We supply actuators to firms that build 1:10 model cars and small robots. They need a low-profile digital position servo for steering and for tight joints, where an ordinary servo stands too high. It must drop into the mounts, horns and wiring they already use, survive blocked wheels, and take its centre, end points, speed and torque limit from a PC through its own lead. We expect to sell 3,000 a year.

The maker is a small precision engineering firm with machining, gear cutting, sheet metal and assembly. Outside suppliers do castings, mouldings in plastic, rubber and metal, heat treatment, coatings, electronics and catalogue parts.

| Need | Target or limit |
|---|---|
| Stall torque, 8.4 V | 1.05 N m |
| No-load speed, 8.4 V | 857 deg/s |
| Continuous torque | 0.3 N m (1.5 kg on a 20 mm horn) |
| Travel | 180 degrees for 600 to 2400 µs pulses |
| Play at the horn | 1 degree at most |
| Height, base to top of output shaft | 34 mm at most |
| Depth below the mounting face | 18 mm at most |
| Mounting bay | 41 x 20.5 mm, with a lead notch 9 wide and 6 deep at the output end |
| Rubber mounts | four, 4.4 mm, on 49 x 10 mm |
| Output axis | on the long centreline, 8 to 11 mm from the body's end |
| Horn | 25-tooth spline, 5.9 mm, M3 screw |
| Supply and plug | 6 to 8.4 V, JR type, three contacts |
| Pull on the lead | 20 N must not reach the electrical joints |
| Mass | 65 g at most |
| Life | 500,000 strokes |
| Surroundings | 0 to 40 °C, dust, no water |
| Factory cost | 45 dollars at most, tooling repaid within two years |

# The design

**What a blocked wheel asks of 20 mm of width**

Stall sets the strength, continuous torque sets the heat, and the bay sets the gear size. The bay allows a body of 40.5 x 20 mm. Inside it a gear chamber 17.2 mm wide leaves side walls of 1.4 mm, so no wheel can be much over 16 mm across.

I choose a coreless motor, 15 mm across and 12 mm long, with 24,000 rpm free and 12 mN m stalled at 8.4 V. For 857 deg/s (143 rpm) the ratio must stay under 168. A ratio of 148 gives 24,000 / 148 = 162 rpm, or 971 deg/s before drag.

The winding has 2.2 ohm; lead, plug and bridge add about 0.1. A cold stall therefore gives 12 x 2.2/2.3 = 11.5 mN m, and at 70% efficiency 11.5 x 148 x 0.70 = 1.19 N m. The gears are sized for that.

**Stacking it under 34 mm**

| Choice | Taken | Alternative | Why it loses |
|---|---|---|---|
| Motor | upright, 12 mm long | upright, 20 mm long | 30.6 + 8 = 38.6 mm high |
| | | lying flat | fits the height, but needs a right-angle mesh set in two directions |
| Reduction | four meshes | three of 5.3:1 | a 15.5 mm output wheel needs a 2.9 mm pinion, with about 0.2 mm of metal over a 2 mm pin |
| End pin | above the motor pinion | moved sideways | the 16 mm wheel on it has only 0.6 mm to the chamber's wall |
| Position sensor | potentiometer | magnetic encoder | costs more, and a million-cycle potentiometer covers the life |
| Case | milled | die cast | three dies to repay, and the seats still need machining |

The gears zigzag between two fixed pins. The first and third turn on the middle pin, the second on the end pin, which stands 0.6 mm from the motor's axis. A tower on the deck carries the end pin over the motor pinion, and the second wheel is a hat that drops over the tower. Its teeth thus lie beside the tower instead of above it.

The output gear is 16.1 mm across its tips. With 0.2 mm of air and a 0.8 mm end wall, its axis stands 9.05 mm from the end.

**Teeth that grow toward the horn**

| Mesh | Teeth | Module | Face, mm | Force at stall | Wheel's root stress |
|---|---|---|---|---|---|
| 1 | 10:50 | 0.3 | 1.0 | 8 N | 95 MPa |
| 2 | 12:52 | 0.3 | 1.2 | 29 N | 300 MPa |
| 3 | 14:34 | 0.4 | 1.6 | 74 N | 430 MPa |
| 4 | 11:31 | 0.5 | 3.0 | 154 N | 380 MPa |

The first force is 11.5 mN m / 1.5 mm, with about 8.5% lost at each mesh; the last, 1.19 N m / 7.75 mm, is what remains after its own mesh's loss. Stress is force / (face x module x 0.27), the last being an approximate form factor. The first wheel can be aluminium (7075-T6 bears about 160 MPa in fatigue), with a third of steel's inertia at up to 4,800 rpm. From the first pinion on, every gear is hardened steel.

The middle pin carries 154 + 74 = 228 N. With these forces 4.5 and 7.1 mm up its free 8 mm, held at both ends as a simple beam, that is about 340 N mm, or 430 MPa in a 2 mm pin. Hardened bearing steel takes it: it yields at some 1,700 MPa and bears about 700 MPa in reversed bending.

For low play, the teeth of the last two meshes are thinned by only 0.01 mm. The second and third pinions run on paired brass bushes, reamed in line to 2.02 mm after pressing. The first pinion's root is 3.09 mm across, too small for a 3.03 mm bush, so it runs straight on its pin.

Each of the first three wheels is pressed onto its pinion's shortened teeth. They key it, so friction alone doesn't carry the torque.

**An output with the sensor inside**

The lower ball bearing, 5 x 9 mm, sits inside the output gear on a hollow post. The sensor's shaft rises through the post into a slot in the gear. This puts bearing, gear and sensor on one axis without stacking their full heights. A soft TPU coupler, squeezed between slot and shaft, removes play and tolerates misalignment.

The upper bearing, 6 x 10 mm, sits in the cover, 6.5 mm higher from centre to centre. With the horn's pull, the lower one may see about 160 N at stall, much for its size.

The spline's pitch matches a module of 5.9/25 = 0.24, finer than our finest hob at 0.3. Metal injection moulding forms spline, stop lug and slot together. The mould, estimated at 12,500 dollars, adds about 2 dollars a gear over two years. The lug meets its groove's ends at 97 degrees each way.

**Pieces, materials, processes**

| Pieces | Material | Process, and what it asks |
|---|---|---|
| Three case pieces | 6061-T6 | milled, anodised; gear seats of each piece cut in one set-up |
| Output gear | 16MnCr5 | metal injection moulded, turned, hobbed, case-hardened, ground, nickel plated |
| Second, third wheel | 16MnCr5 | turned, broached, hobbed, case-hardened |
| Three pinions | 42CrMo4 | turned, hobbed, hardened, ground on the wheel's seat |
| First wheel | 7075-T6 | turned, broached, hobbed |
| Motor pinion, six bushes | brass C360 | turned; the pinion also hobbed |
| Coupler; grommet | TPU; NBR | moulded |
| Insulator, label | PET film | die cut; the label also printed |
| Board | FR4, four layers | etched, placed, reflowed |

Motor, potentiometer, bearings, pins, PTFE washers, screws and plug are bought.

**Current, heat and the lead**

The controller limits the motor to 3.2 A, then to 1 A after half a second of stall. The first limit gives 3.2 x 12/3.8 x 148 x 0.70 = 1.047 N m, just short of the target; it must rise to 3.4 A, for 1.11 N m. Above 80 °C the controller switches the bridge off. One ampere gives about 12/3.8 x 148 x 0.70 = 0.33 N m and, in a cold winding, 2.2 W of heat. Over some 0.0052 m² of case at 10 W/m²K, that is 42 K above the air. At 80 °C the winding has about 2.7 ohm, so even 0.3 N m makes 0.91² x 2.7 = 2.2 W: in still air at 40 °C the case passes 80 °C. There is no brake: only current holds the position.

The signal wire also carries the settings from the PC. The flat lead is bonded into a rubber grommet, whose flange bears on the inside of the end wall. A slack quarter turn lies between it and the solder pads. No wire enters the gear chamber.

**Building and opening it**

1. Press both pins into the middle case. Fit the motor from below with its pinion on; the 4.2 mm well lets the 3.8 mm pinion through. Fit the sensor.
2. Add first gear, second gear, output and third gear from above, grease them, and lower the top cover.
3. Turn the servo over, solder the five inner wires, and seat board and grommet.
4. Fit the bottom cover with four M2 x 16 screws, which reach 5.3 mm into the top cover.

The same four screws open both ends for service.

**Check against the brief**

| Target | Verdict |
|---|---|
| Stall torque | Missed: 1.047 N m at the 3.2 A limit with the motor cold; 3.4 A gives 1.11 N m only if the estimated 70% holds. With the winding at 80 °C only 8.4 / 2.8 = 3.0 A flows, for 0.98 N m; the new motor sought below must mend this too |
| Speed | To be tested: 971 deg/s before drag; the target leaves about 1.3 mN m for drag at the motor |
| Continuous torque | Missed on paper in still air at 40 °C, where the cut-out acts at 0.3 N m; in cooler air to be tested: 0.33 N m |
| Travel | Met: 90 degrees each way, stops at 97 |
| Play | To be tested: estimated at 0.7 to 0.8 degrees |
| Height; depth | Met: 30.6 mm; 15.6 mm |
| Bay, mounts | Met: 40.5 x 20 mm; grommet 7.4 wide, 4.7 into the notch; holes as given |
| Output axis | Met: 9.05 mm |
| Horn, supply, plug | Met: 25 teeth, M3 thread 5 mm deep; 6 to 8.4 V, JR plug |
| Lead pull | To be tested at 20 N; if the grommet's flange pulls through, it must grow |
| Mass | Not shown: about 60 g with the lead leaves 5 g, and a longer motor takes some of it; to be added up with that motor |
| Life | Sensor rated for a million cycles; the teeth's fatigue at up to 430 MPa to be worked out; gears and brushes to be tested |
| Surroundings | Dust: stepped seams and a shielded upper bearing, to be tested; heat as above |
| Cost | Not costed; potentiometer, milled case and a single metal mould serve it. Prices and all tooling, with the coupler's and grommet's moulds, must be added up |
| Blocked wheels | Current and heat as above; the stopped rotor's shock on the teeth isn't worked out yet |
| Settings from a PC | The signal wire is there; the controller's software isn't shown, and is to be tested |

The low height leaves weak spots, still open: an end-pin seat only 1.6 mm deep, 0.6 mm of cover above one bush, 0.16 mm between third wheel and output collar, and the small lower bearing. Before release the seat's and cover's strength, the gap's tolerances and the bearing's static rating against 160 N must be worked out; what falls short must grow.

**A hot case that can let go**

At 80 °C bare aluminium burns a finger at a touch: the label must bear the hot-surface sign, 10 mm wide, and the instructions must tell the builder of the car or robot to guard the faces left within reach. When the cut-out acts, the open bridge lets a held load drop; it must short the motor instead, so that the load sinks, at a speed to be tested.

The need for 0.3 N m at 40 °C is still missed. At 80 °C the case passes 0.0052 x 10 x 40 = 2.1 W, and the winding alone makes 2.2 W. A slightly longer motor with less loss must be found, within the 2.4 mm of depth left; gear loads and mass then change.

The model that follows doesn't have that motor, the 3.4 A limit, the shorting bridge or the sign yet, and the search for the motor holds up the release.

design.py (build123d, millimetres) builds the pieces and their assembly, and ends with product, the parts list, where each made piece names the folder of its shop programs. Its other words: bodies: what moves as one, the first standing still; joins: how the copies of a body hold; joints: a tree, each at 0 in the pose drawn; couples: gears, screws, belts and cables; cables: drawn only; order: each copy with the way it comes from, and how far; show: about six seconds of the product at work; yearly: how many are made in a year; spec: the ratings, loads, sizes and flows of such a product; drives: what moves each axis; tools: tool points with their payload.

FILE: design.py
"""Low-profile programmable digital servo: coreless motor, four spur meshes, 25T output, milled three-part case."""

import math
from typing import NamedTuple

from build123d import *


# Case. Heights count from the base; the three case pieces share that origin.
LENGTH, WIDTH, CORNER = 40.5, 20, 1
LOWER_SEAM, UPPER_SEAM, SHOULDER = 3.2, 12.1, 24.1
BEVEL, SMALL_BEVEL, SEAM_BEVEL, LEAD_IN = 0.3, 0.2, 0.15, 0.3
EAR_SPAN, EAR_Z, EAR_T, EAR_R = 54, 15.6, 2.5, 2
EAR_PITCH, EAR_HOLE, EAR_SLOT = (49, 10), 4.4, 2.2  # standard servo bay, holes for rubber mounts
PAD_TOP, PAD_WIDTH = 25.7, 17.8
PAD_BOW, PAD_START, PAD_END, PAD_NECK = -17.9, -16.8, 4, (6.2, 5.2)
PAD_FILLET = 1.6
BOSS_D, BOSS_TOP, STEP_D, STEP_TOP, SHAFT_HOLE = 15.7, 26, 11.4, 26.5, 6.2
LABEL_X, LABEL_SIZE, LABEL_R, LABEL_GAP, FILM = -8.25, (11.2, 15.4), 1.2, 0.15, 0.2
RELIEF, RELIEF_DEPTH, RELIEF_R = 4.2, 1.4, 2
SCREW_PITCH, SCREW_LENGTH, SCREW_HOLE = (36.2, 15.7), 16, 2.2
SCREW_THREAD, SCREW_DRILLED = 6.2, 7.6  # depths in the top cover
OUTPUT_X = 11.2


class Teeth(NamedTuple):
    """An involute gear's data. backlash is what its teeth are thinned by."""
    count: int
    module: float
    shift: float
    backlash: float = 0.02
    angle: float = 20

    @property
    def pitch_d(self):
        return self.module * self.count

    @property
    def tip_d(self):
        return self.pitch_d + 2 * self.module * (1 + self.shift)

    @property
    def root_d(self):
        return self.pitch_d - 2 * self.module * (1.25 - self.shift)


# Gear train, 148:1 and about 70% efficient: 0.087 s for 60 degrees and 0.84 N m at 6 V, 0.062 s and 1.19 N m at 8.4 V with the motor cold
MOTOR_PINION, WHEEL_1 = Teeth(10, 0.3, 0.35), Teeth(50, 0.3, -0.35)
PINION_1, WHEEL_2 = Teeth(12, 0.3, 0.4), Teeth(52, 0.3, -0.4)
CLOSE_MESH = 0.01  # thinning in the last two meshes: with the bushes' play, the horn rocks 0.7 degrees
PINION_2, WHEEL_3 = Teeth(14, 0.4, 0.4, CLOSE_MESH), Teeth(34, 0.4, -0.4, CLOSE_MESH)
PINION_3, OUTPUT_WHEEL = Teeth(11, 0.5, 0.4, CLOSE_MESH), Teeth(31, 0.5, -0.4, CLOSE_MESH)
MIDDLE_X = OUTPUT_X - (PINION_3.pitch_d + OUTPUT_WHEEL.pitch_d) / 2
END_X = MIDDLE_X - (PINION_1.pitch_d + WHEEL_2.pitch_d) / 2
MOTOR_X = MIDDLE_X - (MOTOR_PINION.pitch_d + WHEEL_1.pitch_d) / 2
ROOT_ROUND = 0.3  # height of the rounded root, in modules
FACE_1, FACE_2, FACE_3, FACE_OUT = 1, 1.2, 1.6, 3
PINION_1_LENGTH, PINION_2_LENGTH, PINION_3_LENGTH = 2.55, 3.8, 4.9
STUB_1, STUB_2, STUB_3 = 3.8, 5.8, 5.9  # each pinion's teeth are turned down to this where its wheel is pressed on
STUB_PRESS, KEY_PLAY = 0.02, 0.03
STUB_TAPER, STAR_MOUTH, STAR_SINK = 0.15, 0.1, 120  # the stub's tapered end drops into the countersunk star before the press bites
HAT_D, HAT_BORE, HAT_HEIGHT, HAT_ROOF = 9, 6.8, 4.5, 1.9  # the second wheel's hub stands over the deck's tower
PIN_D, PIN_SEAT, PIN_PILOT = 2, 1.98, 1.85  # the pins, their seats in the deck and the drill before these
PIN_BORE = 2.03  # the first pinion's, as it runs: it is lapped after its wheel is pressed on
WASHER_D, WASHER_T, END_PLAY = 3, 0.2, 0.05

# Deck and gear chamber
DECK, DECK_T = 15.1, 1
CHAMBER, CHAMBER_R, REGISTER_PLAY = (38.9, 17.2), 8.25, 0.03
LOW_CEILING, CEILING = 21.5, 23.2
GEAR_ROOM = 0.25
TOWER_D, TOWER_TOP, PINION_WELL, PINION_WELL_TOP = 6.2, 19, 4.2, 16.8
MIDDLE_PIN_Z, MIDDLE_PIN_LENGTH, END_PIN_Z, END_PIN_LENGTH = 12.6, 12, 17.4, 7  # the pins are never longer, and end 0.3 and 0.5 under the cover
BUSH_D, BUSH_SEAT, BUSH_LENGTH, BUSH_PROUD = 3.03, 3, 1.8, 0.1  # two each in the top cover and the second and third pinion
BUSH_BORE = 2.02  # as it runs: each is reamed again after all pressing, a pinion's two in line
GEAR_1_Z = DECK + WASHER_T
PINION_2_Z = TOWER_TOP + WASHER_T
WHEEL_2_Z = PINION_2_Z + HAT_ROOF - HAT_HEIGHT
PINION_3_Z = GEAR_1_Z + PINION_1_LENGTH + END_PLAY + WASHER_T
WHEEL_3_Z = PINION_3_Z + PINION_3_LENGTH - FACE_3

# Output. Bearings are (bore, outside, width); the gear's heights count from its underside.
UPPER_BEARING, LOWER_BEARING = (6, 10, 2.5), (5, 9, 2.5)  # MR106 and MR95
BEARING_PRESS, BEARING_SLIP, RING_RELIEF, END_FLOAT = 0.01, 0.01, 0.2, 0.1
UPPER_MOUTH_D, UPPER_RELIEF_D, LOWER_RELIEF_D, POST_SHOULDER_D = 10.7, 8.6, 7.8, 5.9
OUTPUT_Z, OUTPUT_TOP = 16.7, 30.6
HUB_D, HUB_HEIGHT, COLLAR_D = 13.2, 1.4, 6.6
SPLINE_TEETH, SPLINE_D, SPLINE_ROOT, SPLINE_LENGTH = 25, 5.9, 5.3, 4.1  # 25T servo spline, 90 degree grooves
HORN_THREAD, HORN_DRILLED, HORN_SINK = 5, 6.3, 3.5  # M3 horn screw
COUPLER_SLOT, COUPLER_DEPTH, COUPLER_HEIGHT = (4.8, 3), 2.4, 2.2
COUPLER_FIT, COUPLER_GRIP = 0.1, 0.1  # over its slot and under the sensor's tab: the walls are squeezed 12%
STOP_RADIUS, STOP_WIDTH, STOP_HEIGHT, STOP_FILLET, STOP_GROOVE = 5.6, 2, 1.8, 2.5, 2.6
TRAVEL, STOP_ANGLE = 90, 97  # the controller's range each way, and the hard stops beyond it
OUTPUT_HEIGHT = OUTPUT_TOP - OUTPUT_Z
OUTPUT_FACE = HUB_HEIGHT + FACE_OUT

# Motor and potentiometer
MOTOR_D, MOTOR_LENGTH, MOTOR_BORE = 15, 12, 15.05
MOTOR_NOSE, MOTOR_TAIL = (4, 0.8), (5, 0.9)
MOTOR_SHAFT_D, MOTOR_PINION_BORE, MOTOR_PINION_LENGTH, MOTOR_PINION_Z = 1.5, 1.48, 1.5, 15.05
MOTOR_SCREW_PITCH, SMALL_SCREW_HOLE, SMALL_SCREW_LENGTH = 10, 1.8, 3
MOTOR_FACE = DECK - DECK_T
MOTOR_WIRE_D, MOTOR_WIRE_Y, MOTOR_WIRE_Z = 0.8, 1.8, MOTOR_FACE - MOTOR_LENGTH + 0.8  # its own insulated leads leave the side of the end cap
POT_SIZE, POT_HEIGHT, POT_R, POT_FACE, POT_ROOM = 9, 3.4, 1.5, 11.3, 0.2
POT_PILOT, POT_PILOT_SEAT = (4.5, 2), (4.52, 2.3)  # its shaft's bush centres it
POT_EAR, POT_PLATE_T, POT_SCREW_PITCH = 3.6, 0.8, 12.6  # two screws draw its steel front plate onto the pocket's floor
POT_SHAFT_D, POT_SHAFT_HOLE, POT_TAB, POT_TAB_LENGTH = 3, 3.4, 1.55, 2.4
POT_PITCH, POT_TAG_DROP, POT_TAG_SIZE = 2, 3, (1, 0.9, 0.3)

# Electronics bay. Octagons are (length, width, corner cut)
REBATE, LIP_PLAY = (38.8, 18.3, 5.1), 0.05
TRAY, BAY_R, FLOOR, INSULATOR_GAP = (37.1, 16.6, 5), 1.6, 0.8, 0.3
TAIL_WINDOW = 6.5  # in the insulator: the motor's rear bearing stands 0.4 clear of the floor
BAY_START, BAY_TOP = -3, 9.4
BOARD_Z, BOARD_T, BOARD_PLAY, BOARD_SPAN, BOARD_NOTCH = 4.3, 1, 0.2, (-3.4, 18.3), 7.9
LEAD_PAD, LEAD_PAD_PITCH, MOTOR_PAD, POT_PAD_Y = (11.9, -6), 2.1, (-1.5, 6.8), 6.6

# Lead
LEAD_Z, WIRE_D = 3.5, 1.5  # 22 AWG wires
GROMMET_END, GROMMET_BODY, GROMMET_TIP = 25.2, (7.4, 3.5), (6.6, 3.2)
GROMMET_NOTCH, GROMMET_SQUEEZE = (6.2, 2.9), 0.3  # closing the case squeezes the neck onto the lead
LEAD_GRIP = 0.2  # the grommet is this much tight on the lead, and is bonded to it over its whole length
GROMMET_FLANGE, FLANGE_DROP, FLANGE_ROOM, FLANGE_ROOM_R = 0.9, 0.7, 9.4, 1.3  # the flange takes a pull on the lead to the end wall
MOTOR_LOOP, SENSOR_LANE = (6, 1.7), (5.2, 0.6)  # slack that lets the board swing out: x and z; the first y and the spacing
COIL_X, COIL_R, COIL_TURNS, COIL_RISE, LEAD_TAIL = 72, 11.5, 3, 1.8, 25  # the rest of the 300 mm lead
PLUG_SIZE, PLUG_PITCH, PLUG_WAY = (14.2, 7.9, 2.6), 2.54, 4  # JR servo plug

ON_BASE = (Align.CENTER, Align.CENTER, Align.MIN)
UNDER = (Align.CENTER, Align.CENTER, Align.MAX)
SCREWS = [(sx * SCREW_PITCH[0] / 2, sy * SCREW_PITCH[1] / 2) for sx in (-1, 1) for sy in (-1, 1)]
MOTOR_SCREWS = [(MOTOR_X, sy * MOTOR_SCREW_PITCH / 2) for sy in (-1, 1)]
POT_SCREWS = [(OUTPUT_X, sy * POT_SCREW_PITCH / 2) for sy in (-1, 1)]


def level(z):
    return Plane.XY.offset(z)


def polar(radius, angle):
    return radius * math.cos(math.radians(angle)), radius * math.sin(math.radians(angle))


def edges_at(part, z):
    return part.edges().filter_by(lambda e: abs(e.bounding_box().min.Z - z) < 1e-3 and e.bounding_box().size.Z < 1e-3)


def mouth(part, z):
    """The rim of the opening in the flat face at z."""
    return part.faces().filter_by(Plane.XY).filter_by_position(Axis.Z, z - 1e-3, z + 1e-3)[0].inner_wires()[0].edges()


def octagon(z, length, width, cut, radius=0, inset=0):
    """A rectangle with its corners cut at 45 degrees."""
    with BuildSketch(level(z)) as sketch:
        Rectangle(length, width)
        chamfer(sketch.vertices(), cut)
        if radius:
            fillet(sketch.vertices(), radius)
        if inset:
            offset(amount=-inset)
    return sketch.sketch


def toothed(z, teeth, outside=None, play=0):
    """Involute teeth, one of them on +x. outside cuts their tips down, play grows flanks and roots."""
    angle = math.radians(teeth.angle)
    base, root, tip = teeth.pitch_d / 2 * math.cos(angle), teeth.root_d / 2 + play, (outside or teeth.tip_d) / 2
    thickness = teeth.module * (math.pi / 2 + 2 * teeth.shift * math.tan(angle)) - teeth.backlash + 2 * play
    involute = lambda a: math.tan(a) - a
    half = lambda r: math.degrees(thickness / teeth.pitch_d + involute(angle) - involute(math.acos(min(base / r, 1))))
    foot, pitch = root + ROOT_ROUND * teeth.module, 360 / teeth.count
    start = max(base, foot)
    radii = (start, start + 0.4 * (tip - start), tip)
    edges = []
    for k in range(teeth.count):
        at = k * pitch
        for side in (-1, 1):
            edges.append(Edge.make_three_point_arc(*(polar(r, at + side * half(r)) for r in radii)))
            if start > foot:
                edges.append(Edge.make_line(polar(foot, at + side * half(start)), polar(start, at + side * half(start))))
        edges.append(Edge.make_three_point_arc(*(polar(tip, at + side * half(tip)) for side in (-1, 0, 1))))
        edges.append(Edge.make_three_point_arc(polar(foot, at + half(start)), polar(root, at + pitch / 2), polar(foot, at + pitch - half(start))))
    return level(z) * Face(Wire(edges))


def star(z, teeth, stub):
    """A wheel's broached hole: it grips the tips of its pinion's stub teeth, and keys between them."""
    return toothed(z, teeth, stub - STUB_PRESS, KEY_PLAY)


def turned(points):
    """The half section through (radius, height) points, to revolve about z."""
    return Face(Wire.make_polygon([(r, 0, z) for r, z in points]))


def lead_in(diameter, way, size=LEAD_IN):
    """Chamfers a bore's mouth at each of the current locations; the bore runs up (way = 1) or down from there."""
    Cone(diameter / 2 + size, diameter / 2, size, rotation=(0 if way > 0 else 180, 0, 0), align=ON_BASE, mode=Mode.SUBTRACT)


def star_mouth(z, stub, way):
    """The countersink that bevels the ends of a star's keys."""
    radius = stub / 2 + STAR_MOUTH
    return turned([(0, z), (radius, z), (0, z + way * radius / math.tan(math.radians(STAR_SINK / 2)))])


def pad_outline(z):
    """The label pad, which runs into the output boss."""
    half = PAD_WIDTH / 2
    with BuildSketch(level(z)) as sketch:
        with BuildLine():
            ThreePointArc((PAD_START, half), (PAD_BOW, 0), (PAD_START, -half))
            Polyline((PAD_START, -half), (PAD_END, -half), (PAD_NECK[0], -PAD_NECK[1]), PAD_NECK, (PAD_END, half), (PAD_START, half))
        make_face()
        with Locations((OUTPUT_X, 0)):
            Circle(BOSS_D / 2)
        fillet(sketch.vertices().filter_by_position(Axis.X, PAD_END + 0.1, PAD_NECK[0]), PAD_FILLET)
    return sketch.sketch


def ear_outline(z):
    with BuildSketch(level(z)) as sketch:
        RectangleRounded(EAR_SPAN, WIDTH, EAR_R)
        with GridLocations(*EAR_PITCH, 2, 2):
            Circle(EAR_HOLE / 2, mode=Mode.SUBTRACT)
        with GridLocations(EAR_SPAN, EAR_PITCH[1], 2, 2):
            Rectangle(EAR_HOLE, EAR_SLOT, mode=Mode.SUBTRACT)
    return sketch.sketch


def upper_chamber(z):
    """Room for the third wheel, the second pinion and the upper bearing, and the stop lug's groove."""
    with BuildSketch(level(z)) as sketch:
        with Locations((MIDDLE_X, 0)):
            Circle(WHEEL_3.tip_d / 2 + GEAR_ROOM)
        with Locations((END_X, 0)):
            Circle(PINION_2.tip_d / 2 + 2 * GEAR_ROOM)
        with Locations((OUTPUT_X, 0)):
            Circle(UPPER_MOUTH_D / 2)
        reach = STOP_ANGLE - math.degrees((STOP_GROOVE - STOP_WIDTH) / 2 / STOP_RADIUS)
        with BuildLine(mode=Mode.PRIVATE) as groove:
            CenterArc((OUTPUT_X, 0), STOP_RADIUS, -reach, 2 * reach)
        SlotArc(groove.edge(), STOP_GROOVE)
    return sketch.sketch


def bay_outline(z):
    """The room above the board's ledges."""
    with BuildSketch(level(z)) as sketch:
        Rectangle(*TRAY[:2])
        chamfer(sketch.vertices(), TRAY[2])
        split(bisect_by=Plane.YZ.offset(BAY_START))
        fillet(sketch.vertices(), BAY_R)
    return sketch.sketch


def pot_plate(z, room=0):
    """The sensor's front plate with its two ears; with room, its pocket."""
    with BuildSketch(level(z)) as sketch:
        RectangleRounded(POT_SIZE + 2 * room, POT_SIZE + 2 * room, POT_R + room)
        SlotCenterToCenter(POT_SCREW_PITCH, POT_EAR + 2 * room, rotation=90)
    return sketch.sketch


def make_top_cover():
    with BuildPart() as cover:
        extrude(octagon(UPPER_SEAM, LENGTH, WIDTH, CORNER), SHOULDER - UPPER_SEAM)
        chamfer(edges_at(cover, SHOULDER), BEVEL)
        extrude(ear_outline(EAR_Z), EAR_T)
        chamfer(edges_at(cover, EAR_Z + EAR_T).filter_by(lambda e: abs(e.center().X) > LENGTH / 2 + CORNER), SEAM_BEVEL)
        extrude(pad_outline(SHOULDER), PAD_TOP - SHOULDER)
        chamfer(edges_at(cover, PAD_TOP).filter_by(lambda e: e.center().X < PAD_END), BEVEL)
        for diameter, foot, top in ((BOSS_D, SHOULDER, BOSS_TOP), (STEP_D, BOSS_TOP, STEP_TOP)):
            with Locations((OUTPUT_X, 0, foot)):
                Cylinder(diameter / 2, top - foot, align=ON_BASE)
            chamfer(edges_at(cover, top), SMALL_BEVEL)
        with BuildSketch(level(PAD_TOP)), Locations((LABEL_X, 0)):
            RectangleRounded(LABEL_SIZE[0] + 2 * LABEL_GAP, LABEL_SIZE[1] + 2 * LABEL_GAP, LABEL_R + LABEL_GAP)
        extrude(amount=-FILM, mode=Mode.SUBTRACT)
        # Gear chamber, bearing seat, bush seats and tapped holes
        with BuildSketch(level(UPPER_SEAM)):
            RectangleRounded(*CHAMBER, CHAMBER_R)
        extrude(amount=LOW_CEILING - UPPER_SEAM, mode=Mode.SUBTRACT)
        with BuildSketch(level(UPPER_SEAM)):
            RectangleRounded(*CHAMBER, CHAMBER_R)
            offset(amount=LEAD_IN)
        extrude(amount=LEAD_IN, taper=45, mode=Mode.SUBTRACT)
        extrude(upper_chamber(LOW_CEILING), CEILING - LOW_CEILING, mode=Mode.SUBTRACT)
        with Locations((OUTPUT_X, 0, CEILING)):
            Cylinder((UPPER_BEARING[1] - BEARING_PRESS) / 2, UPPER_BEARING[2], align=ON_BASE, mode=Mode.SUBTRACT)
            Cylinder(UPPER_RELIEF_D / 2, UPPER_BEARING[2] + RING_RELIEF, align=ON_BASE, mode=Mode.SUBTRACT)
            Cylinder(SHAFT_HOLE / 2, STEP_TOP - CEILING, align=ON_BASE, mode=Mode.SUBTRACT)
            lead_in(UPPER_BEARING[1] - BEARING_PRESS, 1)
        with Locations((MIDDLE_X, 0, CEILING), (END_X, 0, CEILING)):
            Cylinder(BUSH_SEAT / 2, BUSH_LENGTH - BUSH_PROUD, align=ON_BASE, mode=Mode.SUBTRACT)
            lead_in(BUSH_SEAT, 1, SEAM_BEVEL)
        with Locations(level(UPPER_SEAM)), Locations(*SCREWS):
            Cylinder(2 / 2, SCREW_THREAD, align=ON_BASE, mode=Mode.SUBTRACT)
            Cylinder(1.6 / 2, SCREW_DRILLED, align=ON_BASE, mode=Mode.SUBTRACT)
    return cover.part


def make_middle_case():
    with BuildPart() as case:
        extrude(octagon(LOWER_SEAM, LENGTH, WIDTH, CORNER), UPPER_SEAM - LOWER_SEAM)
        # The deck rises into the top cover and locates it
        with BuildSketch(level(UPPER_SEAM)):
            RectangleRounded(*CHAMBER, CHAMBER_R)
            offset(amount=-REGISTER_PLAY)
        extrude(amount=DECK - UPPER_SEAM)
        chamfer(edges_at(case, DECK), LEAD_IN)
        # Post of the lower bearing, and the tower that carries the end pin over the motor pinion
        with Locations((OUTPUT_X, 0, DECK)):
            Cylinder(POST_SHOULDER_D / 2, OUTPUT_Z - DECK, align=ON_BASE)
            Cylinder((LOWER_BEARING[0] - BEARING_SLIP) / 2, OUTPUT_Z + LOWER_BEARING[2] - DECK, align=ON_BASE)
        chamfer(edges_at(case, OUTPUT_Z + LOWER_BEARING[2]), LEAD_IN)
        with Locations((END_X, 0, DECK)):
            Cylinder(TOWER_D / 2, TOWER_TOP - DECK, align=ON_BASE)
        with Locations((MIDDLE_X, 0, DECK)):
            Cylinder(WHEEL_1.tip_d / 2 + GEAR_ROOM, TOWER_TOP - DECK, align=ON_BASE, mode=Mode.SUBTRACT)
        with Locations((MIDDLE_X, 0, MIDDLE_PIN_Z), (END_X, 0, END_PIN_Z)):
            Cylinder(PIN_SEAT / 2, DECK - MIDDLE_PIN_Z, align=ON_BASE, mode=Mode.SUBTRACT)
        with Locations((MIDDLE_X, 0, DECK), (END_X, 0, TOWER_TOP)):
            lead_in(PIN_SEAT, -1, SEAM_BEVEL)
        # From below: rebate with the board's ledges, bay, motor bore and sensor pocket
        extrude(octagon(LOWER_SEAM, *REBATE, BAY_R), BOARD_Z + BOARD_T - LOWER_SEAM, mode=Mode.SUBTRACT)
        chamfer(mouth(case, LOWER_SEAM), LEAD_IN)
        extrude(bay_outline(LOWER_SEAM), BAY_TOP - LOWER_SEAM, mode=Mode.SUBTRACT)
        with Locations((MOTOR_X, 0, LOWER_SEAM)):
            Cylinder(MOTOR_BORE / 2, MOTOR_FACE - LOWER_SEAM, align=ON_BASE, mode=Mode.SUBTRACT)
            Cylinder(PINION_WELL / 2, PINION_WELL_TOP - LOWER_SEAM, align=ON_BASE, mode=Mode.SUBTRACT)
        with Locations(level(MOTOR_FACE)), Locations(*MOTOR_SCREWS):
            Cylinder(SMALL_SCREW_HOLE / 2, DECK_T, align=ON_BASE, mode=Mode.SUBTRACT)
        extrude(Pos(OUTPUT_X, 0) * pot_plate(BAY_TOP, POT_ROOM), POT_FACE - BAY_TOP, mode=Mode.SUBTRACT)
        with Locations((OUTPUT_X, 0, POT_FACE)):
            Cylinder(POT_PILOT_SEAT[0] / 2, POT_PILOT_SEAT[1], align=ON_BASE, mode=Mode.SUBTRACT)
            lead_in(POT_PILOT_SEAT[0], 1)
            Cylinder(POT_SHAFT_HOLE / 2, OUTPUT_Z + LOWER_BEARING[2] - POT_FACE, align=ON_BASE, mode=Mode.SUBTRACT)
        with Locations(level(POT_FACE)), Locations(*POT_SCREWS):
            Cylinder(1.6 / 2, DECK - POT_FACE, align=ON_BASE, mode=Mode.SUBTRACT)
        with Locations(level(LOWER_SEAM)), Locations(*SCREWS):
            Cylinder(SCREW_HOLE / 2, UPPER_SEAM - LOWER_SEAM, align=ON_BASE, mode=Mode.SUBTRACT)
        with Locations((LENGTH / 2, 0, LEAD_Z)):
            Box(4, *GROMMET_NOTCH, mode=Mode.SUBTRACT)
    return case.part


def make_bottom_cover():
    with BuildPart() as cover:
        extrude(octagon(0, LENGTH, WIDTH, CORNER), LOWER_SEAM)
        chamfer(edges_at(cover, LOWER_SEAM), SEAM_BEVEL)
        with BuildSketch(), GridLocations(LENGTH, WIDTH, 2, 2):
            RectangleRounded(2 * RELIEF, 2 * RELIEF, RELIEF_R)
        extrude(amount=RELIEF_DEPTH, mode=Mode.SUBTRACT)
        chamfer(edges_at(cover, 0), SEAM_BEVEL)
        # The lip enters the middle case's rebate and stops short of the board
        extrude(octagon(LOWER_SEAM, *REBATE, BAY_R, LIP_PLAY), BOARD_Z - BOARD_PLAY - LOWER_SEAM)
        chamfer(edges_at(cover, BOARD_Z - BOARD_PLAY), LEAD_IN)
        extrude(octagon(FLOOR, *TRAY, BAY_R), BOARD_Z, mode=Mode.SUBTRACT)
        with BuildSketch(level(FLOOR)), Locations((REBATE[0] / 2 - FLANGE_ROOM / 2, 0)):
            RectangleRounded(FLANGE_ROOM, FLANGE_ROOM, FLANGE_ROOM_R)
        extrude(amount=BOARD_Z, mode=Mode.SUBTRACT)
        with Locations((LENGTH / 2, 0, LEAD_Z)):
            Box(4, *GROMMET_NOTCH, mode=Mode.SUBTRACT)
        with Locations(*SCREWS):
            Cylinder(SCREW_HOLE / 2, LOWER_SEAM, align=ON_BASE, mode=Mode.SUBTRACT)
    return cover.part


def output_profile():
    """The output gear's hub and shaft as (radius, height) points, from the underside up. The journal fills the cover's hole to its top."""
    seat, spline = CEILING - END_FLOAT - OUTPUT_Z, OUTPUT_HEIGHT - SPLINE_LENGTH
    journal = (UPPER_BEARING[0] - BEARING_SLIP) / 2
    return [(HUB_D / 2, 0), (HUB_D / 2, OUTPUT_FACE),
            (COLLAR_D / 2, OUTPUT_FACE), (COLLAR_D / 2, seat), (journal, seat), (journal, spline), (SPLINE_D / 2, spline),
            (SPLINE_D / 2, OUTPUT_HEIGHT - BEVEL), (SPLINE_D / 2 - BEVEL, OUTPUT_HEIGHT)]


def stop_lug(z):
    """The stop is one with the gear, and grows out of the collar"""
    with BuildSketch(level(z)) as sketch:
        Circle(COLLAR_D / 2)
        SlotCenterPoint((STOP_RADIUS / 2, 0), (STOP_RADIUS, 0), STOP_WIDTH)
        fillet(sketch.vertices().filter_by_position(Axis.X, 0, COLLAR_D / 2), STOP_FILLET)
    return sketch.sketch


def spline_grooves(z):
    with BuildSketch(level(z)) as sketch, PolarLocations(SPLINE_ROOT / 2, SPLINE_TEETH):
        Polygon((0, 0), (0.35, -0.35), (0.35, 0.35), align=None)
    return sketch.sketch


def make_output_gear():
    """Spline, stop lug and slot are as moulded."""
    with BuildPart() as gear:
        revolve(turned([(0, 0), *output_profile(), (0, OUTPUT_HEIGHT)]), Axis.Z)
        extrude(toothed(HUB_HEIGHT, OUTPUT_WHEEL), FACE_OUT)
        extrude(stop_lug(OUTPUT_FACE), STOP_HEIGHT)
        extrude(spline_grooves(OUTPUT_HEIGHT - SPLINE_LENGTH), SPLINE_LENGTH, dir=(0, 0, 1), mode=Mode.SUBTRACT)
        with Locations((0, 0, OUTPUT_HEIGHT)):
            CounterSinkHole(3 / 2, HORN_SINK / 2, HORN_THREAD, 90)
            Hole(2.5 / 2, HORN_DRILLED)
        # Seat of the lower bearing, and the slot for the sensor's coupler
        Cylinder((LOWER_BEARING[1] - BEARING_PRESS) / 2, LOWER_BEARING[2], align=ON_BASE, mode=Mode.SUBTRACT)
        chamfer(mouth(gear, 0), LEAD_IN)
        with Locations((0, 0, LOWER_BEARING[2])):
            Cone(LOWER_RELIEF_D / 2, LOWER_RELIEF_D / 2 - RING_RELIEF, RING_RELIEF, align=ON_BASE, mode=Mode.SUBTRACT)
        with BuildSketch(level(LOWER_BEARING[2] + RING_RELIEF)):
            SlotOverall(*COUPLER_SLOT)
        extrude(amount=COUPLER_DEPTH, mode=Mode.SUBTRACT)
    return gear.part


def flatted(z, across):
    """The sensor's shaft between its two flats."""
    with BuildSketch(level(z)) as sketch:
        Circle(POT_SHAFT_D / 2)
        Rectangle(POT_SHAFT_D, across, mode=Mode.INTERSECT)
    return sketch.sketch


def make_sensor_coupler():
    """Turns the sensor without play, and gives where the two shafts are out of line"""
    with BuildPart() as coupler:
        with BuildSketch():
            SlotOverall(COUPLER_SLOT[0], COUPLER_SLOT[1] + COUPLER_FIT)
        extrude(amount=COUPLER_HEIGHT)
        extrude(flatted(0, POT_TAB - COUPLER_GRIP), COUPLER_HEIGHT, mode=Mode.SUBTRACT)
        chamfer(mouth(coupler, 0), LEAD_IN)
        chamfer(coupler.faces().sort_by(Axis.Z)[-1].outer_wire().edges(), LEAD_IN)
    return coupler.part


def stub_pinion(teeth, length, bore, stub_d, end, shoulder):
    """A pinion whose teeth are turned down from one end to a shoulder, as its wheel's seat"""
    stub, taper = stub_d / 2, end + math.copysign(LEAD_IN, shoulder - end)
    with BuildPart() as pinion:
        extrude(toothed(0, teeth), length)
        revolve(turned([(stub - STUB_TAPER, end), (stub, taper), (stub, shoulder), (teeth.tip_d, shoulder), (teeth.tip_d, end)]), Axis.Z, mode=Mode.SUBTRACT)
        Hole(bore / 2)
    return pinion.part


def make_first_pinion():
    return stub_pinion(PINION_1, PINION_1_LENGTH, PIN_BORE, STUB_1, 0, FACE_1)


def make_second_pinion():
    return stub_pinion(PINION_2, PINION_2_LENGTH, BUSH_SEAT, STUB_2, 0, HAT_ROOF)


def make_third_pinion():
    return stub_pinion(PINION_3, PINION_3_LENGTH, BUSH_SEAT, STUB_3, PINION_3_LENGTH, PINION_3_LENGTH - FACE_3)


def make_motor_pinion():
    with BuildPart() as pinion:
        extrude(toothed(0, MOTOR_PINION), MOTOR_PINION_LENGTH)
        Hole(MOTOR_PINION_BORE / 2)
    return pinion.part


def make_first_wheel():
    with BuildPart() as wheel:
        extrude(toothed(0, WHEEL_1), FACE_1)
        extrude(star(0, PINION_1, STUB_1), FACE_1, mode=Mode.SUBTRACT)
        revolve(star_mouth(FACE_1, STUB_1, -1), Axis.Z, mode=Mode.SUBTRACT)
    return wheel.part


def make_second_wheel():
    with BuildPart() as wheel:
        extrude(toothed(0, WHEEL_2), FACE_2)
        Cylinder(HAT_D / 2, HAT_HEIGHT, align=ON_BASE)
        Cylinder(HAT_BORE / 2, HAT_HEIGHT - HAT_ROOF, align=ON_BASE, mode=Mode.SUBTRACT)
        extrude(star(0, PINION_2, STUB_2), HAT_HEIGHT, mode=Mode.SUBTRACT)
        revolve(star_mouth(HAT_HEIGHT, STUB_2, -1), Axis.Z, mode=Mode.SUBTRACT)
    return wheel.part


def make_third_wheel():
    with BuildPart() as wheel:
        extrude(toothed(0, WHEEL_3), FACE_3)
        extrude(star(0, PINION_3, STUB_3), FACE_3, mode=Mode.SUBTRACT)
        revolve(star_mouth(0, STUB_3, 1), Axis.Z, mode=Mode.SUBTRACT)
    return wheel.part


def make_pin_bush():
    with BuildPart() as bush:
        Cylinder(BUSH_D / 2, BUSH_LENGTH, align=ON_BASE)
        chamfer(edges_at(bush, BUSH_LENGTH), LEAD_IN)
        with Locations(Plane.XY.reverse()):
            CounterSinkHole(BUSH_BORE / 2, BUSH_BORE / 2 + SEAM_BEVEL, BUSH_LENGTH, 90)
    return bush.part


def make_grommet():
    """Along x from the inner flange's face, on the lead's centre line."""
    inner, outer = GROMMET_FLANGE, GROMMET_FLANGE + (LENGTH - REBATE[0]) / 2
    end = GROMMET_END - REBATE[0] / 2 + GROMMET_FLANGE
    with BuildPart() as grommet:
        with BuildSketch(Plane.YZ), Locations((0, -FLANGE_DROP / 2)):
            RectangleRounded(GROMMET_BODY[0], GROMMET_BODY[1] + FLANGE_DROP, 0.8)
        extrude(amount=inner)
        with BuildSketch(Plane.YZ.offset(inner)):
            RectangleRounded(*(size + GROMMET_SQUEEZE for size in GROMMET_NOTCH), 0.3)
        extrude(amount=outer - inner)
        for x, size in ((outer, GROMMET_BODY), (end, GROMMET_TIP)):
            with BuildSketch(Plane.YZ.offset(x)):
                RectangleRounded(*size, 0.8)
        loft()
        with BuildSketch(Plane.YZ):
            SlotOverall(3 * WIRE_D - LEAD_GRIP, WIRE_D - LEAD_GRIP)
        extrude(amount=end, mode=Mode.SUBTRACT)
    return grommet.part


def make_label():
    with BuildPart() as label:
        with BuildSketch():
            RectangleRounded(*LABEL_SIZE, LABEL_R)
        extrude(amount=FILM)
    return label.part


def make_insulator():
    with BuildPart() as film:
        extrude(octagon(0, *TRAY, BAY_R, INSULATOR_GAP), FILM)
        with Locations((MOTOR_X, 0)):
            Hole(TAIL_WINDOW / 2)
    return film.part


def make_control_board():
    with BuildPart() as board:
        with BuildSketch() as outline:
            add(octagon(0, *REBATE, 0, BOARD_PLAY))
            with Locations((sum(BOARD_SPAN) / 2, 0)):
                Rectangle(BOARD_SPAN[1] - BOARD_SPAN[0], WIDTH, mode=Mode.INTERSECT)
            with Locations((MOTOR_X, 0)):
                Circle(BOARD_NOTCH, mode=Mode.SUBTRACT)
        extrude(amount=BOARD_T)
    return board.part


def make_motor():
    """The can, from its front face down, with its bearing noses and the outlets of its two leads."""
    with BuildPart() as motor:
        Cylinder(MOTOR_D / 2, MOTOR_LENGTH, align=UNDER)
        chamfer(motor.edges().filter_by(GeomType.CIRCLE), BEVEL)
        Cylinder(MOTOR_NOSE[0] / 2, MOTOR_NOSE[1], align=ON_BASE)
        with Locations((0, 0, -MOTOR_LENGTH)):
            Cylinder(MOTOR_TAIL[0] / 2, MOTOR_TAIL[1], align=UNDER)
        with Locations((MOTOR_D / 2, 0, MOTOR_WIRE_Z - MOTOR_FACE)), GridLocations(0, 2 * MOTOR_WIRE_Y, 1, 2):
            Cylinder(MOTOR_WIRE_D / 2, 2, rotation=(0, 90, 0), mode=Mode.SUBTRACT)
        Hole(MOTOR_SHAFT_D / 2 + 0.02, MOTOR_LENGTH)
        with GridLocations(0, MOTOR_SCREW_PITCH, 1, 2):
            Hole(1.6 / 2, SMALL_SCREW_LENGTH)
    return motor.part


def make_motor_shaft():
    with BuildPart() as shaft:
        Cylinder(MOTOR_SHAFT_D / 2, MOTOR_PINION_Z + MOTOR_PINION_LENGTH - MOTOR_FACE, align=ON_BASE)
        Cylinder(MOTOR_SHAFT_D / 2, MOTOR_LENGTH - 0.05, align=UNDER)
    return shaft.part


def make_potentiometer():
    """The body, from its front plate down, with its pilot and three solder tags."""
    with BuildPart() as pot:
        with BuildSketch():
            RectangleRounded(POT_SIZE, POT_SIZE, POT_R)
        extrude(amount=-POT_HEIGHT)
        extrude(pot_plate(0), -POT_PLATE_T)
        with GridLocations(0, POT_SCREW_PITCH, 1, 2):
            Hole(SMALL_SCREW_HOLE / 2)
        Cylinder(POT_PILOT[0] / 2, POT_PILOT[1], align=ON_BASE)
        chamfer(edges_at(pot, POT_PILOT[1]), LEAD_IN)
        with Locations((-(POT_SIZE + POT_TAG_SIZE[0]) / 2, 0, -POT_TAG_DROP)), GridLocations(0, POT_PITCH, 1, 3):
            Box(*POT_TAG_SIZE)
        Hole(POT_SHAFT_D / 2 + 0.02, POT_HEIGHT - 1)
    return pot.part


def make_potentiometer_shaft():
    shoulder = OUTPUT_Z + LOWER_BEARING[2] - POT_FACE
    with BuildPart() as shaft:
        Cylinder(POT_SHAFT_D / 2, POT_HEIGHT - 1.05, align=UNDER)
        Cylinder(POT_SHAFT_D / 2, shoulder, align=ON_BASE)
        extrude(flatted(shoulder, POT_TAB), POT_TAB_LENGTH)
        chamfer(edges_at(shaft, shoulder + POT_TAB_LENGTH), LEAD_IN)
    return shaft.part


def ring(bore, outside, width, edge=0):
    with BuildPart() as part:
        Cylinder(outside / 2, width, align=ON_BASE)
        Hole(bore / 2)
        if edge:
            chamfer(part.edges().filter_by(GeomType.CIRCLE), edge)
    return part.part


def make_inner_ring(bore, outside, width):
    return ring(bore, 0.55 * bore + 0.45 * outside - 0.1, width, 0.1)


def make_outer_ring(bore, outside, width):
    return ring(0.55 * bore + 0.45 * outside, outside, width, 0.1)


def make_pin(length):
    with BuildPart() as pin:
        Cylinder(PIN_D / 2, length, align=ON_BASE)
        chamfer(pin.edges().filter_by(GeomType.CIRCLE), LEAD_IN)
    return pin.part


def make_screw(d, length, head_d, head_height):
    """A pan head screw with a cross recess."""
    with BuildPart() as screw:
        Cylinder(head_d / 2, head_height, align=ON_BASE)
        fillet(edges_at(screw, head_height), head_height / 2)
        with BuildSketch(level(head_height)):
            Rectangle(head_d * 0.55, d / 4)
            Rectangle(d / 4, head_d * 0.55)
        extrude(amount=-0.6 * head_height, mode=Mode.SUBTRACT)
        Cylinder(d / 2, length, align=UNDER)
        chamfer(edges_at(screw, -length), d / 8)
    return screw.part


def make_plug():
    """Along x from the wire end, with two keying bevels and three contact ways."""
    length, width, height = PLUG_SIZE
    with BuildPart() as plug:
        Box(*PLUG_SIZE, align=(Align.MIN, Align.CENTER, Align.MIN))
        chamfer(edges_at(plug, height).filter_by(Axis.X), 0.6)
        for x, size in ((0, WIRE_D + 0.2), (length, 0.9)):
            with Locations((x, 0, height / 2)), GridLocations(0, PLUG_PITCH, 1, 3):
                Box(2 * PLUG_WAY, size, size, mode=Mode.SUBTRACT)
        with Locations((length / 2, 0, height)), GridLocations(0, PLUG_PITCH, 1, 3):
            Box(3, 1.4, 1, mode=Mode.SUBTRACT)
    return plug.part


def meshed(turn, gear, mate, right):
    """The angle at which mate's teeth fall into gear's; right is the one of the two on the +x side."""
    return (180 * (right.count - 1) - turn * gear.count) / mate.count % (360 / mate.count)


TURN_3 = meshed(0, OUTPUT_WHEEL, PINION_3, OUTPUT_WHEEL)
TURN_2 = meshed(TURN_3, WHEEL_3, PINION_2, WHEEL_3)
TURN_1 = meshed(TURN_2, WHEEL_2, PINION_1, PINION_1)
TURN_MOTOR = meshed(TURN_1, WHEEL_1, MOTOR_PINION, WHEEL_1)
COUPLER_Z = OUTPUT_Z + LOWER_BEARING[2] + RING_RELIEF + COUPLER_DEPTH - COUPLER_HEIGHT
PLUG_X = COIL_X + LEAD_TAIL

if __name__ == "__main__":
    def on_axis(x, z, turn=0):
        return Location((x, 0, z), (0, 0, turn))

    case_screw, small_screw = make_screw(2, SCREW_LENGTH, 3.5, 1.3), make_screw(1.6, SMALL_SCREW_LENGTH, 3.2, 1.3)
    bush, washer = make_pin_bush(), ring(PIN_D + 0.05, WASHER_D, WASHER_T)
    assembly = Compound(children=[
        Location() * make_middle_case(),  # Middle case-1
        Location() * make_top_cover(),  # Top cover-1
        Location() * make_bottom_cover(),  # Bottom cover-1
        on_axis(LABEL_X, PAD_TOP - FILM) * make_label(),  # Label-1
        on_axis(0, FLOOR) * make_insulator(),  # Insulator-1
        *[Location((x, y, RELIEF_DEPTH), (180, 0, 0)) * case_screw for x, y in SCREWS],  # Case screw
        on_axis(OUTPUT_X, OUTPUT_Z) * make_output_gear(),  # Output gear-1
        on_axis(OUTPUT_X, COUPLER_Z) * make_sensor_coupler(),  # Sensor coupler-1
        on_axis(OUTPUT_X, CEILING) * make_inner_ring(*UPPER_BEARING),  # Upper inner ring-1
        on_axis(OUTPUT_X, CEILING) * make_outer_ring(*UPPER_BEARING),  # Upper outer ring-1
        on_axis(OUTPUT_X, OUTPUT_Z) * make_inner_ring(*LOWER_BEARING),  # Lower inner ring-1
        on_axis(OUTPUT_X, OUTPUT_Z) * make_outer_ring(*LOWER_BEARING),  # Lower outer ring-1
        on_axis(MIDDLE_X, MIDDLE_PIN_Z) * make_pin(MIDDLE_PIN_LENGTH),  # Middle pin-1
        on_axis(END_X, END_PIN_Z) * make_pin(END_PIN_LENGTH),  # End pin-1
        *[on_axis(x, CEILING - BUSH_PROUD) * bush for x in (MIDDLE_X, END_X)],  # Pin bush
        on_axis(END_X, PINION_2_Z) * bush,  # Pin bush-3
        Location((END_X, 0, PINION_2_Z + PINION_2_LENGTH), (180, 0, 0)) * bush,  # Pin bush-4
        on_axis(MIDDLE_X, PINION_3_Z) * bush,  # Pin bush-5
        Location((MIDDLE_X, 0, PINION_3_Z + PINION_3_LENGTH), (180, 0, 0)) * bush,  # Pin bush-6
        *[on_axis(x, z - WASHER_T) * washer for x, z in ((MIDDLE_X, GEAR_1_Z), (END_X, PINION_2_Z), (MIDDLE_X, PINION_3_Z))],  # Thrust washer
        on_axis(MIDDLE_X, GEAR_1_Z, TURN_1) * make_first_wheel(),  # First wheel-1
        on_axis(MIDDLE_X, GEAR_1_Z, TURN_1) * make_first_pinion(),  # First pinion-1
        on_axis(END_X, WHEEL_2_Z, TURN_2) * make_second_wheel(),  # Second wheel-1
        on_axis(END_X, PINION_2_Z, TURN_2) * make_second_pinion(),  # Second pinion-1
        on_axis(MIDDLE_X, WHEEL_3_Z, TURN_3) * make_third_wheel(),  # Third wheel-1
        on_axis(MIDDLE_X, PINION_3_Z, TURN_3) * make_third_pinion(),  # Third pinion-1
        on_axis(MOTOR_X, MOTOR_FACE) * make_motor(),  # Motor-1
        on_axis(MOTOR_X, MOTOR_FACE) * make_motor_shaft(),  # Motor shaft-1
        on_axis(MOTOR_X, MOTOR_PINION_Z, TURN_MOTOR) * make_motor_pinion(),  # Motor pinion-1
        *[Location((x, y, DECK)) * small_screw for x, y in MOTOR_SCREWS],  # Small screw
        *[Location((x, y, POT_FACE - POT_PLATE_T), (180, 0, 0)) * small_screw for x, y in POT_SCREWS],  # Small screw
        on_axis(OUTPUT_X, POT_FACE) * make_potentiometer(),  # Potentiometer-1
        on_axis(OUTPUT_X, POT_FACE) * make_potentiometer_shaft(),  # Potentiometer shaft-1
        on_axis(0, BOARD_Z) * make_control_board(),  # Control board-1
        on_axis(REBATE[0] / 2 - GROMMET_FLANGE, LEAD_Z) * make_grommet(),  # Grommet-1
        on_axis(PLUG_X, 0) * make_plug(),  # Plug-1
    ])


def wire(d, colour, points):
    return {"d": d, "finish": f"{colour} plastic", "through": [["case", list(at), list(way)] for at, way in points]}


def lead_wire(side, colour):
    """From its pad under the board round a slack quarter turn, through the grommet, down to the floor, round the coil and into the plug."""
    # The three wires are one flat lead of one length, and their bare ends are bent up through the pads
    y, low, along = side * WIRE_D, WIRE_D / 2, (1, 0, 0)
    pad_x, radius = LEAD_PAD[0] - side * LEAD_PAD_PITCH, y - LEAD_PAD[1]
    points = [((pad_x + radius + polar(radius, a)[0], LEAD_PAD[1] + polar(radius, a)[1], LEAD_Z), (*polar(1, a - 90), 0)) for a in (180, 135)]
    points += [((REBATE[0] / 2 - GROMMET_FLANGE, y, LEAD_Z), along), ((GROMMET_END + 2, y, LEAD_Z), along), ((GROMMET_END + 16, y, low), along)]
    for k in range(round(8 * COIL_TURNS) + 1):
        (dx, dy), way = polar(COIL_R + y, 90 - 45 * k), polar(1, -45 * k)
        points.append(((COIL_X + dx, dy - COIL_R, low + COIL_RISE * k / 8), (*way, 0)))
    points.append(((COIL_X + COIL_R, y, low + COIL_RISE * COIL_TURNS), along))
    points += [((PLUG_X + x, side * PLUG_PITCH, PLUG_SIZE[2] / 2), along) for x in (0, PLUG_WAY)]
    return wire(WIRE_D, colour, points)


def motor_wire(side, colour):
    """From the motor's end cap along the tray, round a loop and up into its pad."""
    (x, z), y, r = MOTOR_LOOP, MOTOR_PAD[1], (MOTOR_PAD[1] - MOTOR_WIRE_Y) / 2
    flat = [(x, MOTOR_WIRE_Y, 0), (x + r, y - r, 90), (x, y, 180), (MOTOR_PAD[0] + BOARD_Z - z, y, 180)]
    points = [((px, side * py, z), (*polar(1, side * heading), 0)) for px, py, heading in flat]
    outlet = (MOTOR_X + MOTOR_D / 2 - 1, side * MOTOR_WIRE_Y, MOTOR_WIRE_Z)
    return wire(MOTOR_WIRE_D, colour, [(outlet, (1, 0, 0)), *points, ((MOTOR_PAD[0], side * y, BOARD_Z), (0, 0, 1))])


def sensor_wire(side, colour):
    """From the sensor's tag round a half turn above the board, beside its neighbours, and down into its pad."""
    x, y, z, top = OUTPUT_X - POT_SIZE / 2 - POT_TAG_SIZE[0], side * POT_PITCH, POT_FACE - POT_TAG_DROP, BOARD_Z + BOARD_T
    lane, pad_x = SENSOR_LANE[0] + SENSOR_LANE[1] * (1 - side), OUTPUT_X + side * POT_PITCH
    flat = [(x, y, 180), (x - (lane - y) / 2, (lane + y) / 2, 90), (x, lane, 0), (pad_x - (z - top), lane, 0)]
    points = [((px, py, z), (*polar(1, heading), 0)) for px, py, heading in flat]
    return wire(0.5, colour, [*points, ((pad_x, POT_PAD_Y, top), (0, 0, -1))])


def made(name, material, finish):
    return {name: {"folder": name.lower().replace(" ", "_"), "material": material, "finish": finish}}


def hinge(name, x, **more):
    return {"name": name, "type": "hinge", "on": "case", "moves": name, "at": [x, 0, DECK], "axis": [0, 0, 1], **more}


def mesh(follows, drive, pinion, wheel, between):
    return {"follows": follows, "drive": drive, "ratio": -wheel.count / pinion.count, "between": between}


def put(copies, way, travel):
    return {"put": copies, "from": [0, 0, way], "travel": travel}


def built_aside(name, first, *steps):
    return {"group": name, "steps": [{"put": first}, *steps]}


CASE_ALLOY, PINION_STEEL, WHEEL_STEEL = "aluminium 6061-T6", "alloy steel 42CrMo4", "case-hardening steel 16MnCr5"
MOTOR = "coreless DC motor, can 15 x 12, 12.9 over the rear bearing, with two leads, 6 to 8.4 V, 2.2 ohm, 24000 rpm free and 12 mN m stalled at 8.4 V"
POT = "servo potentiometer 5k, 9 mm, steel front plate with two ears, 220 degrees, 1000000 cycles"
PIN = "hardened and ground pin {}x{}, needle roller grade G2 (diameter 0/-0.002), length h13"
UPPER, LOWER = "ball bearing MR106ZZ, narrow series 6x10x2.5, shielded and greased, clearance MC5", "ball bearing MR95 5x9x2.5, open, clearance MC5"

product = {
    "name": "Low-profile digital servo",
    "yearly": 3000,
    "pieces": {
        **made("Top cover", CASE_ALLOY, "silver anodised aluminium"),
        **made("Middle case", CASE_ALLOY, "#8c1420 anodised aluminium"),
        **made("Bottom cover", CASE_ALLOY, "silver anodised aluminium"),
        **made("Output gear", WHEEL_STEEL, "nickel"),
        **made("Third pinion", PINION_STEEL, "steel"),
        **made("Third wheel", WHEEL_STEEL, "steel"),
        **made("Second pinion", PINION_STEEL, "steel"),
        **made("Second wheel", WHEEL_STEEL, "steel"),
        **made("First pinion", PINION_STEEL, "steel"),
        **made("First wheel", "aluminium 7075-T6", "aluminium"),
        **made("Motor pinion", "brass C360", "brass"),
        **made("Pin bush", "brass C360", "brass"),
        **made("Sensor coupler", "TPU", "black plastic"),
        **made("Grommet", "rubber NBR", "black rubber"),
        **made("Label", "PET", "black plastic"),
        **made("Insulator", "PET", "white plastic"),
        **made("Control board", "FR4", "green plastic"),
        "Motor": {"bought": MOTOR, "finish": "zinc steel", "grams": 9.8, "threads": [
            {"male": False, "d": 1.6, "pitch": 0.35, "from": [0, y, 0], "to": [0, y, -SMALL_SCREW_LENGTH]} for _, y in MOTOR_SCREWS]},
        "Motor shaft": {"bought": MOTOR, "finish": "steel", "grams": 0.2},
        "Potentiometer": {"bought": POT, "finish": "zinc steel", "grams": 0.9},
        "Potentiometer shaft": {"bought": POT, "finish": "brass", "grams": 0.6},
        "Upper inner ring": {"bought": UPPER, "finish": "steel", "grams": 0.2},
        "Upper outer ring": {"bought": UPPER, "finish": "steel", "grams": 0.35},
        "Lower inner ring": {"bought": LOWER, "finish": "steel", "grams": 0.2},
        "Lower outer ring": {"bought": LOWER, "finish": "steel", "grams": 0.3},
        "Middle pin": {"bought": PIN.format(PIN_D, MIDDLE_PIN_LENGTH), "material": "bearing steel 100Cr6", "finish": "steel"},
        "End pin": {"bought": PIN.format(PIN_D, END_PIN_LENGTH), "material": "bearing steel 100Cr6", "finish": "steel"},
        "Thrust washer": {"bought": f"PTFE thrust washer {PIN_D}x{WASHER_D}x{WASHER_T}", "material": "PTFE", "finish": "white plastic"},
        "Case screw": {"bought": f"JIS B1111 cross recess pan head screw M2x{SCREW_LENGTH}", "material": "stainless steel 304", "finish": "steel",
                       "threads": [{"male": True, "d": 2, "pitch": 0.4, "from": [0, 0, 0], "to": [0, 0, -SCREW_LENGTH]}]},
        "Small screw": {"bought": f"ISO7045 M1.6x{SMALL_SCREW_LENGTH}"},
        "Plug": {"bought": "JR servo plug, 3 crimp contacts at 2.54 for supply and signal, 3 A, 5 A peak", "finish": "black plastic", "grams": 0.6},
    },
    "bodies": {
        "case": ["Middle case-1"],
        "output": ["Output gear-1", "Sensor coupler-1", "Upper inner ring-1", "Lower outer ring-1", "Potentiometer shaft-1"],
        "third gear": ["Third pinion-1", "Third wheel-1", "Pin bush-5", "Pin bush-6"],
        "second gear": ["Second pinion-1", "Second wheel-1", "Pin bush-3", "Pin bush-4"],
        "first gear": ["First pinion-1", "First wheel-1"],
        "rotor": ["Motor shaft-1", "Motor pinion-1"],
    },
    # The bearings' outer rings have a bearing's light fit, and shoulders locate them. Each wheel is also keyed by its pinion's stub teeth.
    # The board lies on dabs of silicone, which cut free; insulator and label are self-adhesive.
    "joins": [
        ["Middle pin-1", "Middle case-1", "press"], ["End pin-1", "Middle case-1", "press"],
        ["Pin bush-1", "Top cover-1", "press"], ["Pin bush-2", "Top cover-1", "press"], ["Upper outer ring-1", "Top cover-1", "press"],
        ["Lower outer ring-1", "Output gear-1", "press"],
        ["Sensor coupler-1", "Output gear-1", "press"], ["Potentiometer shaft-1", "Sensor coupler-1", "press"],
        ["First wheel-1", "First pinion-1", "press"], ["Second wheel-1", "Second pinion-1", "press"], ["Third wheel-1", "Third pinion-1", "press"],
        ["Pin bush-3", "Second pinion-1", "press"], ["Pin bush-4", "Second pinion-1", "press"],
        ["Pin bush-5", "Third pinion-1", "press"], ["Pin bush-6", "Third pinion-1", "press"],
        ["Motor pinion-1", "Motor shaft-1", "press"],
        ["Control board-1", "Middle case-1", "glue"], ["Insulator-1", "Bottom cover-1", "glue"], ["Label-1", "Top cover-1", "glue"],
    ],
    "joints": [hinge("output", OUTPUT_X, range=[-TRAVEL, TRAVEL]), hinge("third gear", MIDDLE_X), hinge("second gear", END_X),
               hinge("first gear", MIDDLE_X), hinge("rotor", MOTOR_X)],
    "couples": [
        mesh("third gear", "output", PINION_3, OUTPUT_WHEEL, ["Third pinion-1", "Output gear-1"]),
        mesh("second gear", "third gear", PINION_2, WHEEL_3, ["Second pinion-1", "Third wheel-1"]),
        mesh("first gear", "second gear", PINION_1, WHEEL_2, ["First pinion-1", "Second wheel-1"]),
        mesh("rotor", "first gear", MOTOR_PINION, WHEEL_1, ["Motor pinion-1", "First wheel-1"]),
    ],
    "drives": [{"joint": "output", "by": ["Motor-1", "Motor shaft-1"], "rated": 0.3, "peak": 1.05, "speed": 857, "brake": False}],
    "tools": [{"on": "Output gear-1", "at": [OUTPUT_X, 0, OUTPUT_TOP], "payload_kg": 1.5}],
    # Logic: 3.3 V, 10 mA, from the regulator U2 for the controller U1 and the potentiometer.
    # Command: 600 to 2400 us pulses of 3 to 5 V, and programming data, by the orange wire to J1 and U1, which reads 2.3 V as high.
    # Motor: MOSFET bridge Q1, Q2, Q5, Q6 (15 A, over 50 A peak), by its two leads from J2. Potentiometer: U1's 12-bit input, by three wires from RV1.
    # Overload: U1 reads the motor's current on the shunt R8 and limits it to 3.2 A. After half a second there, or the same heat over
    # a longer time, it holds the rated 1 A until the winding has cooled; above 80 C on its own sensor it switches the bridge off.
    "cables": [lead_wire(-1, "#4a2a20"), lead_wire(0, "#c8281e"), lead_wire(1, "#ee7a1a"),
               motor_wire(1, "red"), motor_wire(-1, "black"),
               sensor_wire(-1, "red"), sensor_wire(0, "white"), sensor_wire(1, "black")],
    # Motor and sensor go in with their wires on, and the lead is bonded into the grommet and soldered to the board beforehand.
    # The train is greased before the cover goes on; the servo is then turned onto it, and the five wires are soldered as the board goes in
    "order": [
        {"put": ["Middle case-1"]},
        put(["Middle pin-1", "End pin-1"], 1, 10),
        built_aside("motor", ["Motor-1", "Motor shaft-1"], put(["Motor pinion-1"], 1, 5)),
        put(["@motor"], -1, 18),
        put(["Small screw-1", "Small screw-2"], 1, 15),
        put(["Potentiometer-1", "Potentiometer shaft-1"], -1, 22),
        put(["Small screw-3", "Small screw-4"], -1, 15),
        put(["Thrust washer-1", "Thrust washer-2"], 1, 12),
        built_aside("first gear", ["First pinion-1"], put(["First wheel-1"], -1, 4)),
        put(["@first gear"], 1, 12),
        built_aside("second gear", ["Second pinion-1"], put(["Pin bush-3"], -1, 4), put(["Pin bush-4"], 1, 4), put(["Second wheel-1"], -1, 6)),
        put(["@second gear"], 1, 12),
        built_aside("output", ["Output gear-1"], put(["Sensor coupler-1"], -1, 7), put(["Lower outer ring-1", "Lower inner ring-1"], -1, 5)),
        put(["@output"], 1, 12),
        put(["Thrust washer-3"], 1, 15),
        built_aside("third gear", ["Third pinion-1"], put(["Pin bush-5"], -1, 4), put(["Pin bush-6"], 1, 4), put(["Third wheel-1"], 1, 4)),
        put(["@third gear"], 1, 15),
        built_aside("top cover", ["Top cover-1"], put(["Pin bush-1", "Pin bush-2"], -1, 15), put(["Upper outer ring-1", "Upper inner ring-1"], -1, 16)),
        put(["@top cover"], 1, 22),
        put(["Control board-1"], -1, 8),
        put(["Grommet-1"], -1, 6),
        built_aside("bottom cover", ["Bottom cover-1"], put(["Insulator-1"], 1, 6)),
        put(["@bottom cover"], -1, 8),
        put([f"Case screw-{k}" for k in range(1, 5)], -1, 20),
        put(["Label-1"], 1, 8),
        {"put": ["Plug-1"], "from": [1, 0, 0], "travel": 15},
    ],
    "show": [{"move": {"output": TRAVEL}, "seconds": 1.2}, {"move": {"output": -TRAVEL}, "seconds": 2},
             {"move": {"output": TRAVEL / 3}, "seconds": 1}, {"move": {"output": -TRAVEL / 3}, "seconds": 0.9}, {"move": {"output": 0}, "seconds": 0.9}],
    "spec": {"grams": 55, "volts": 8.4,
             "loads": [{"joint": "output", "newton_metres": 1.19}]},  # stalled with the motor cold
}
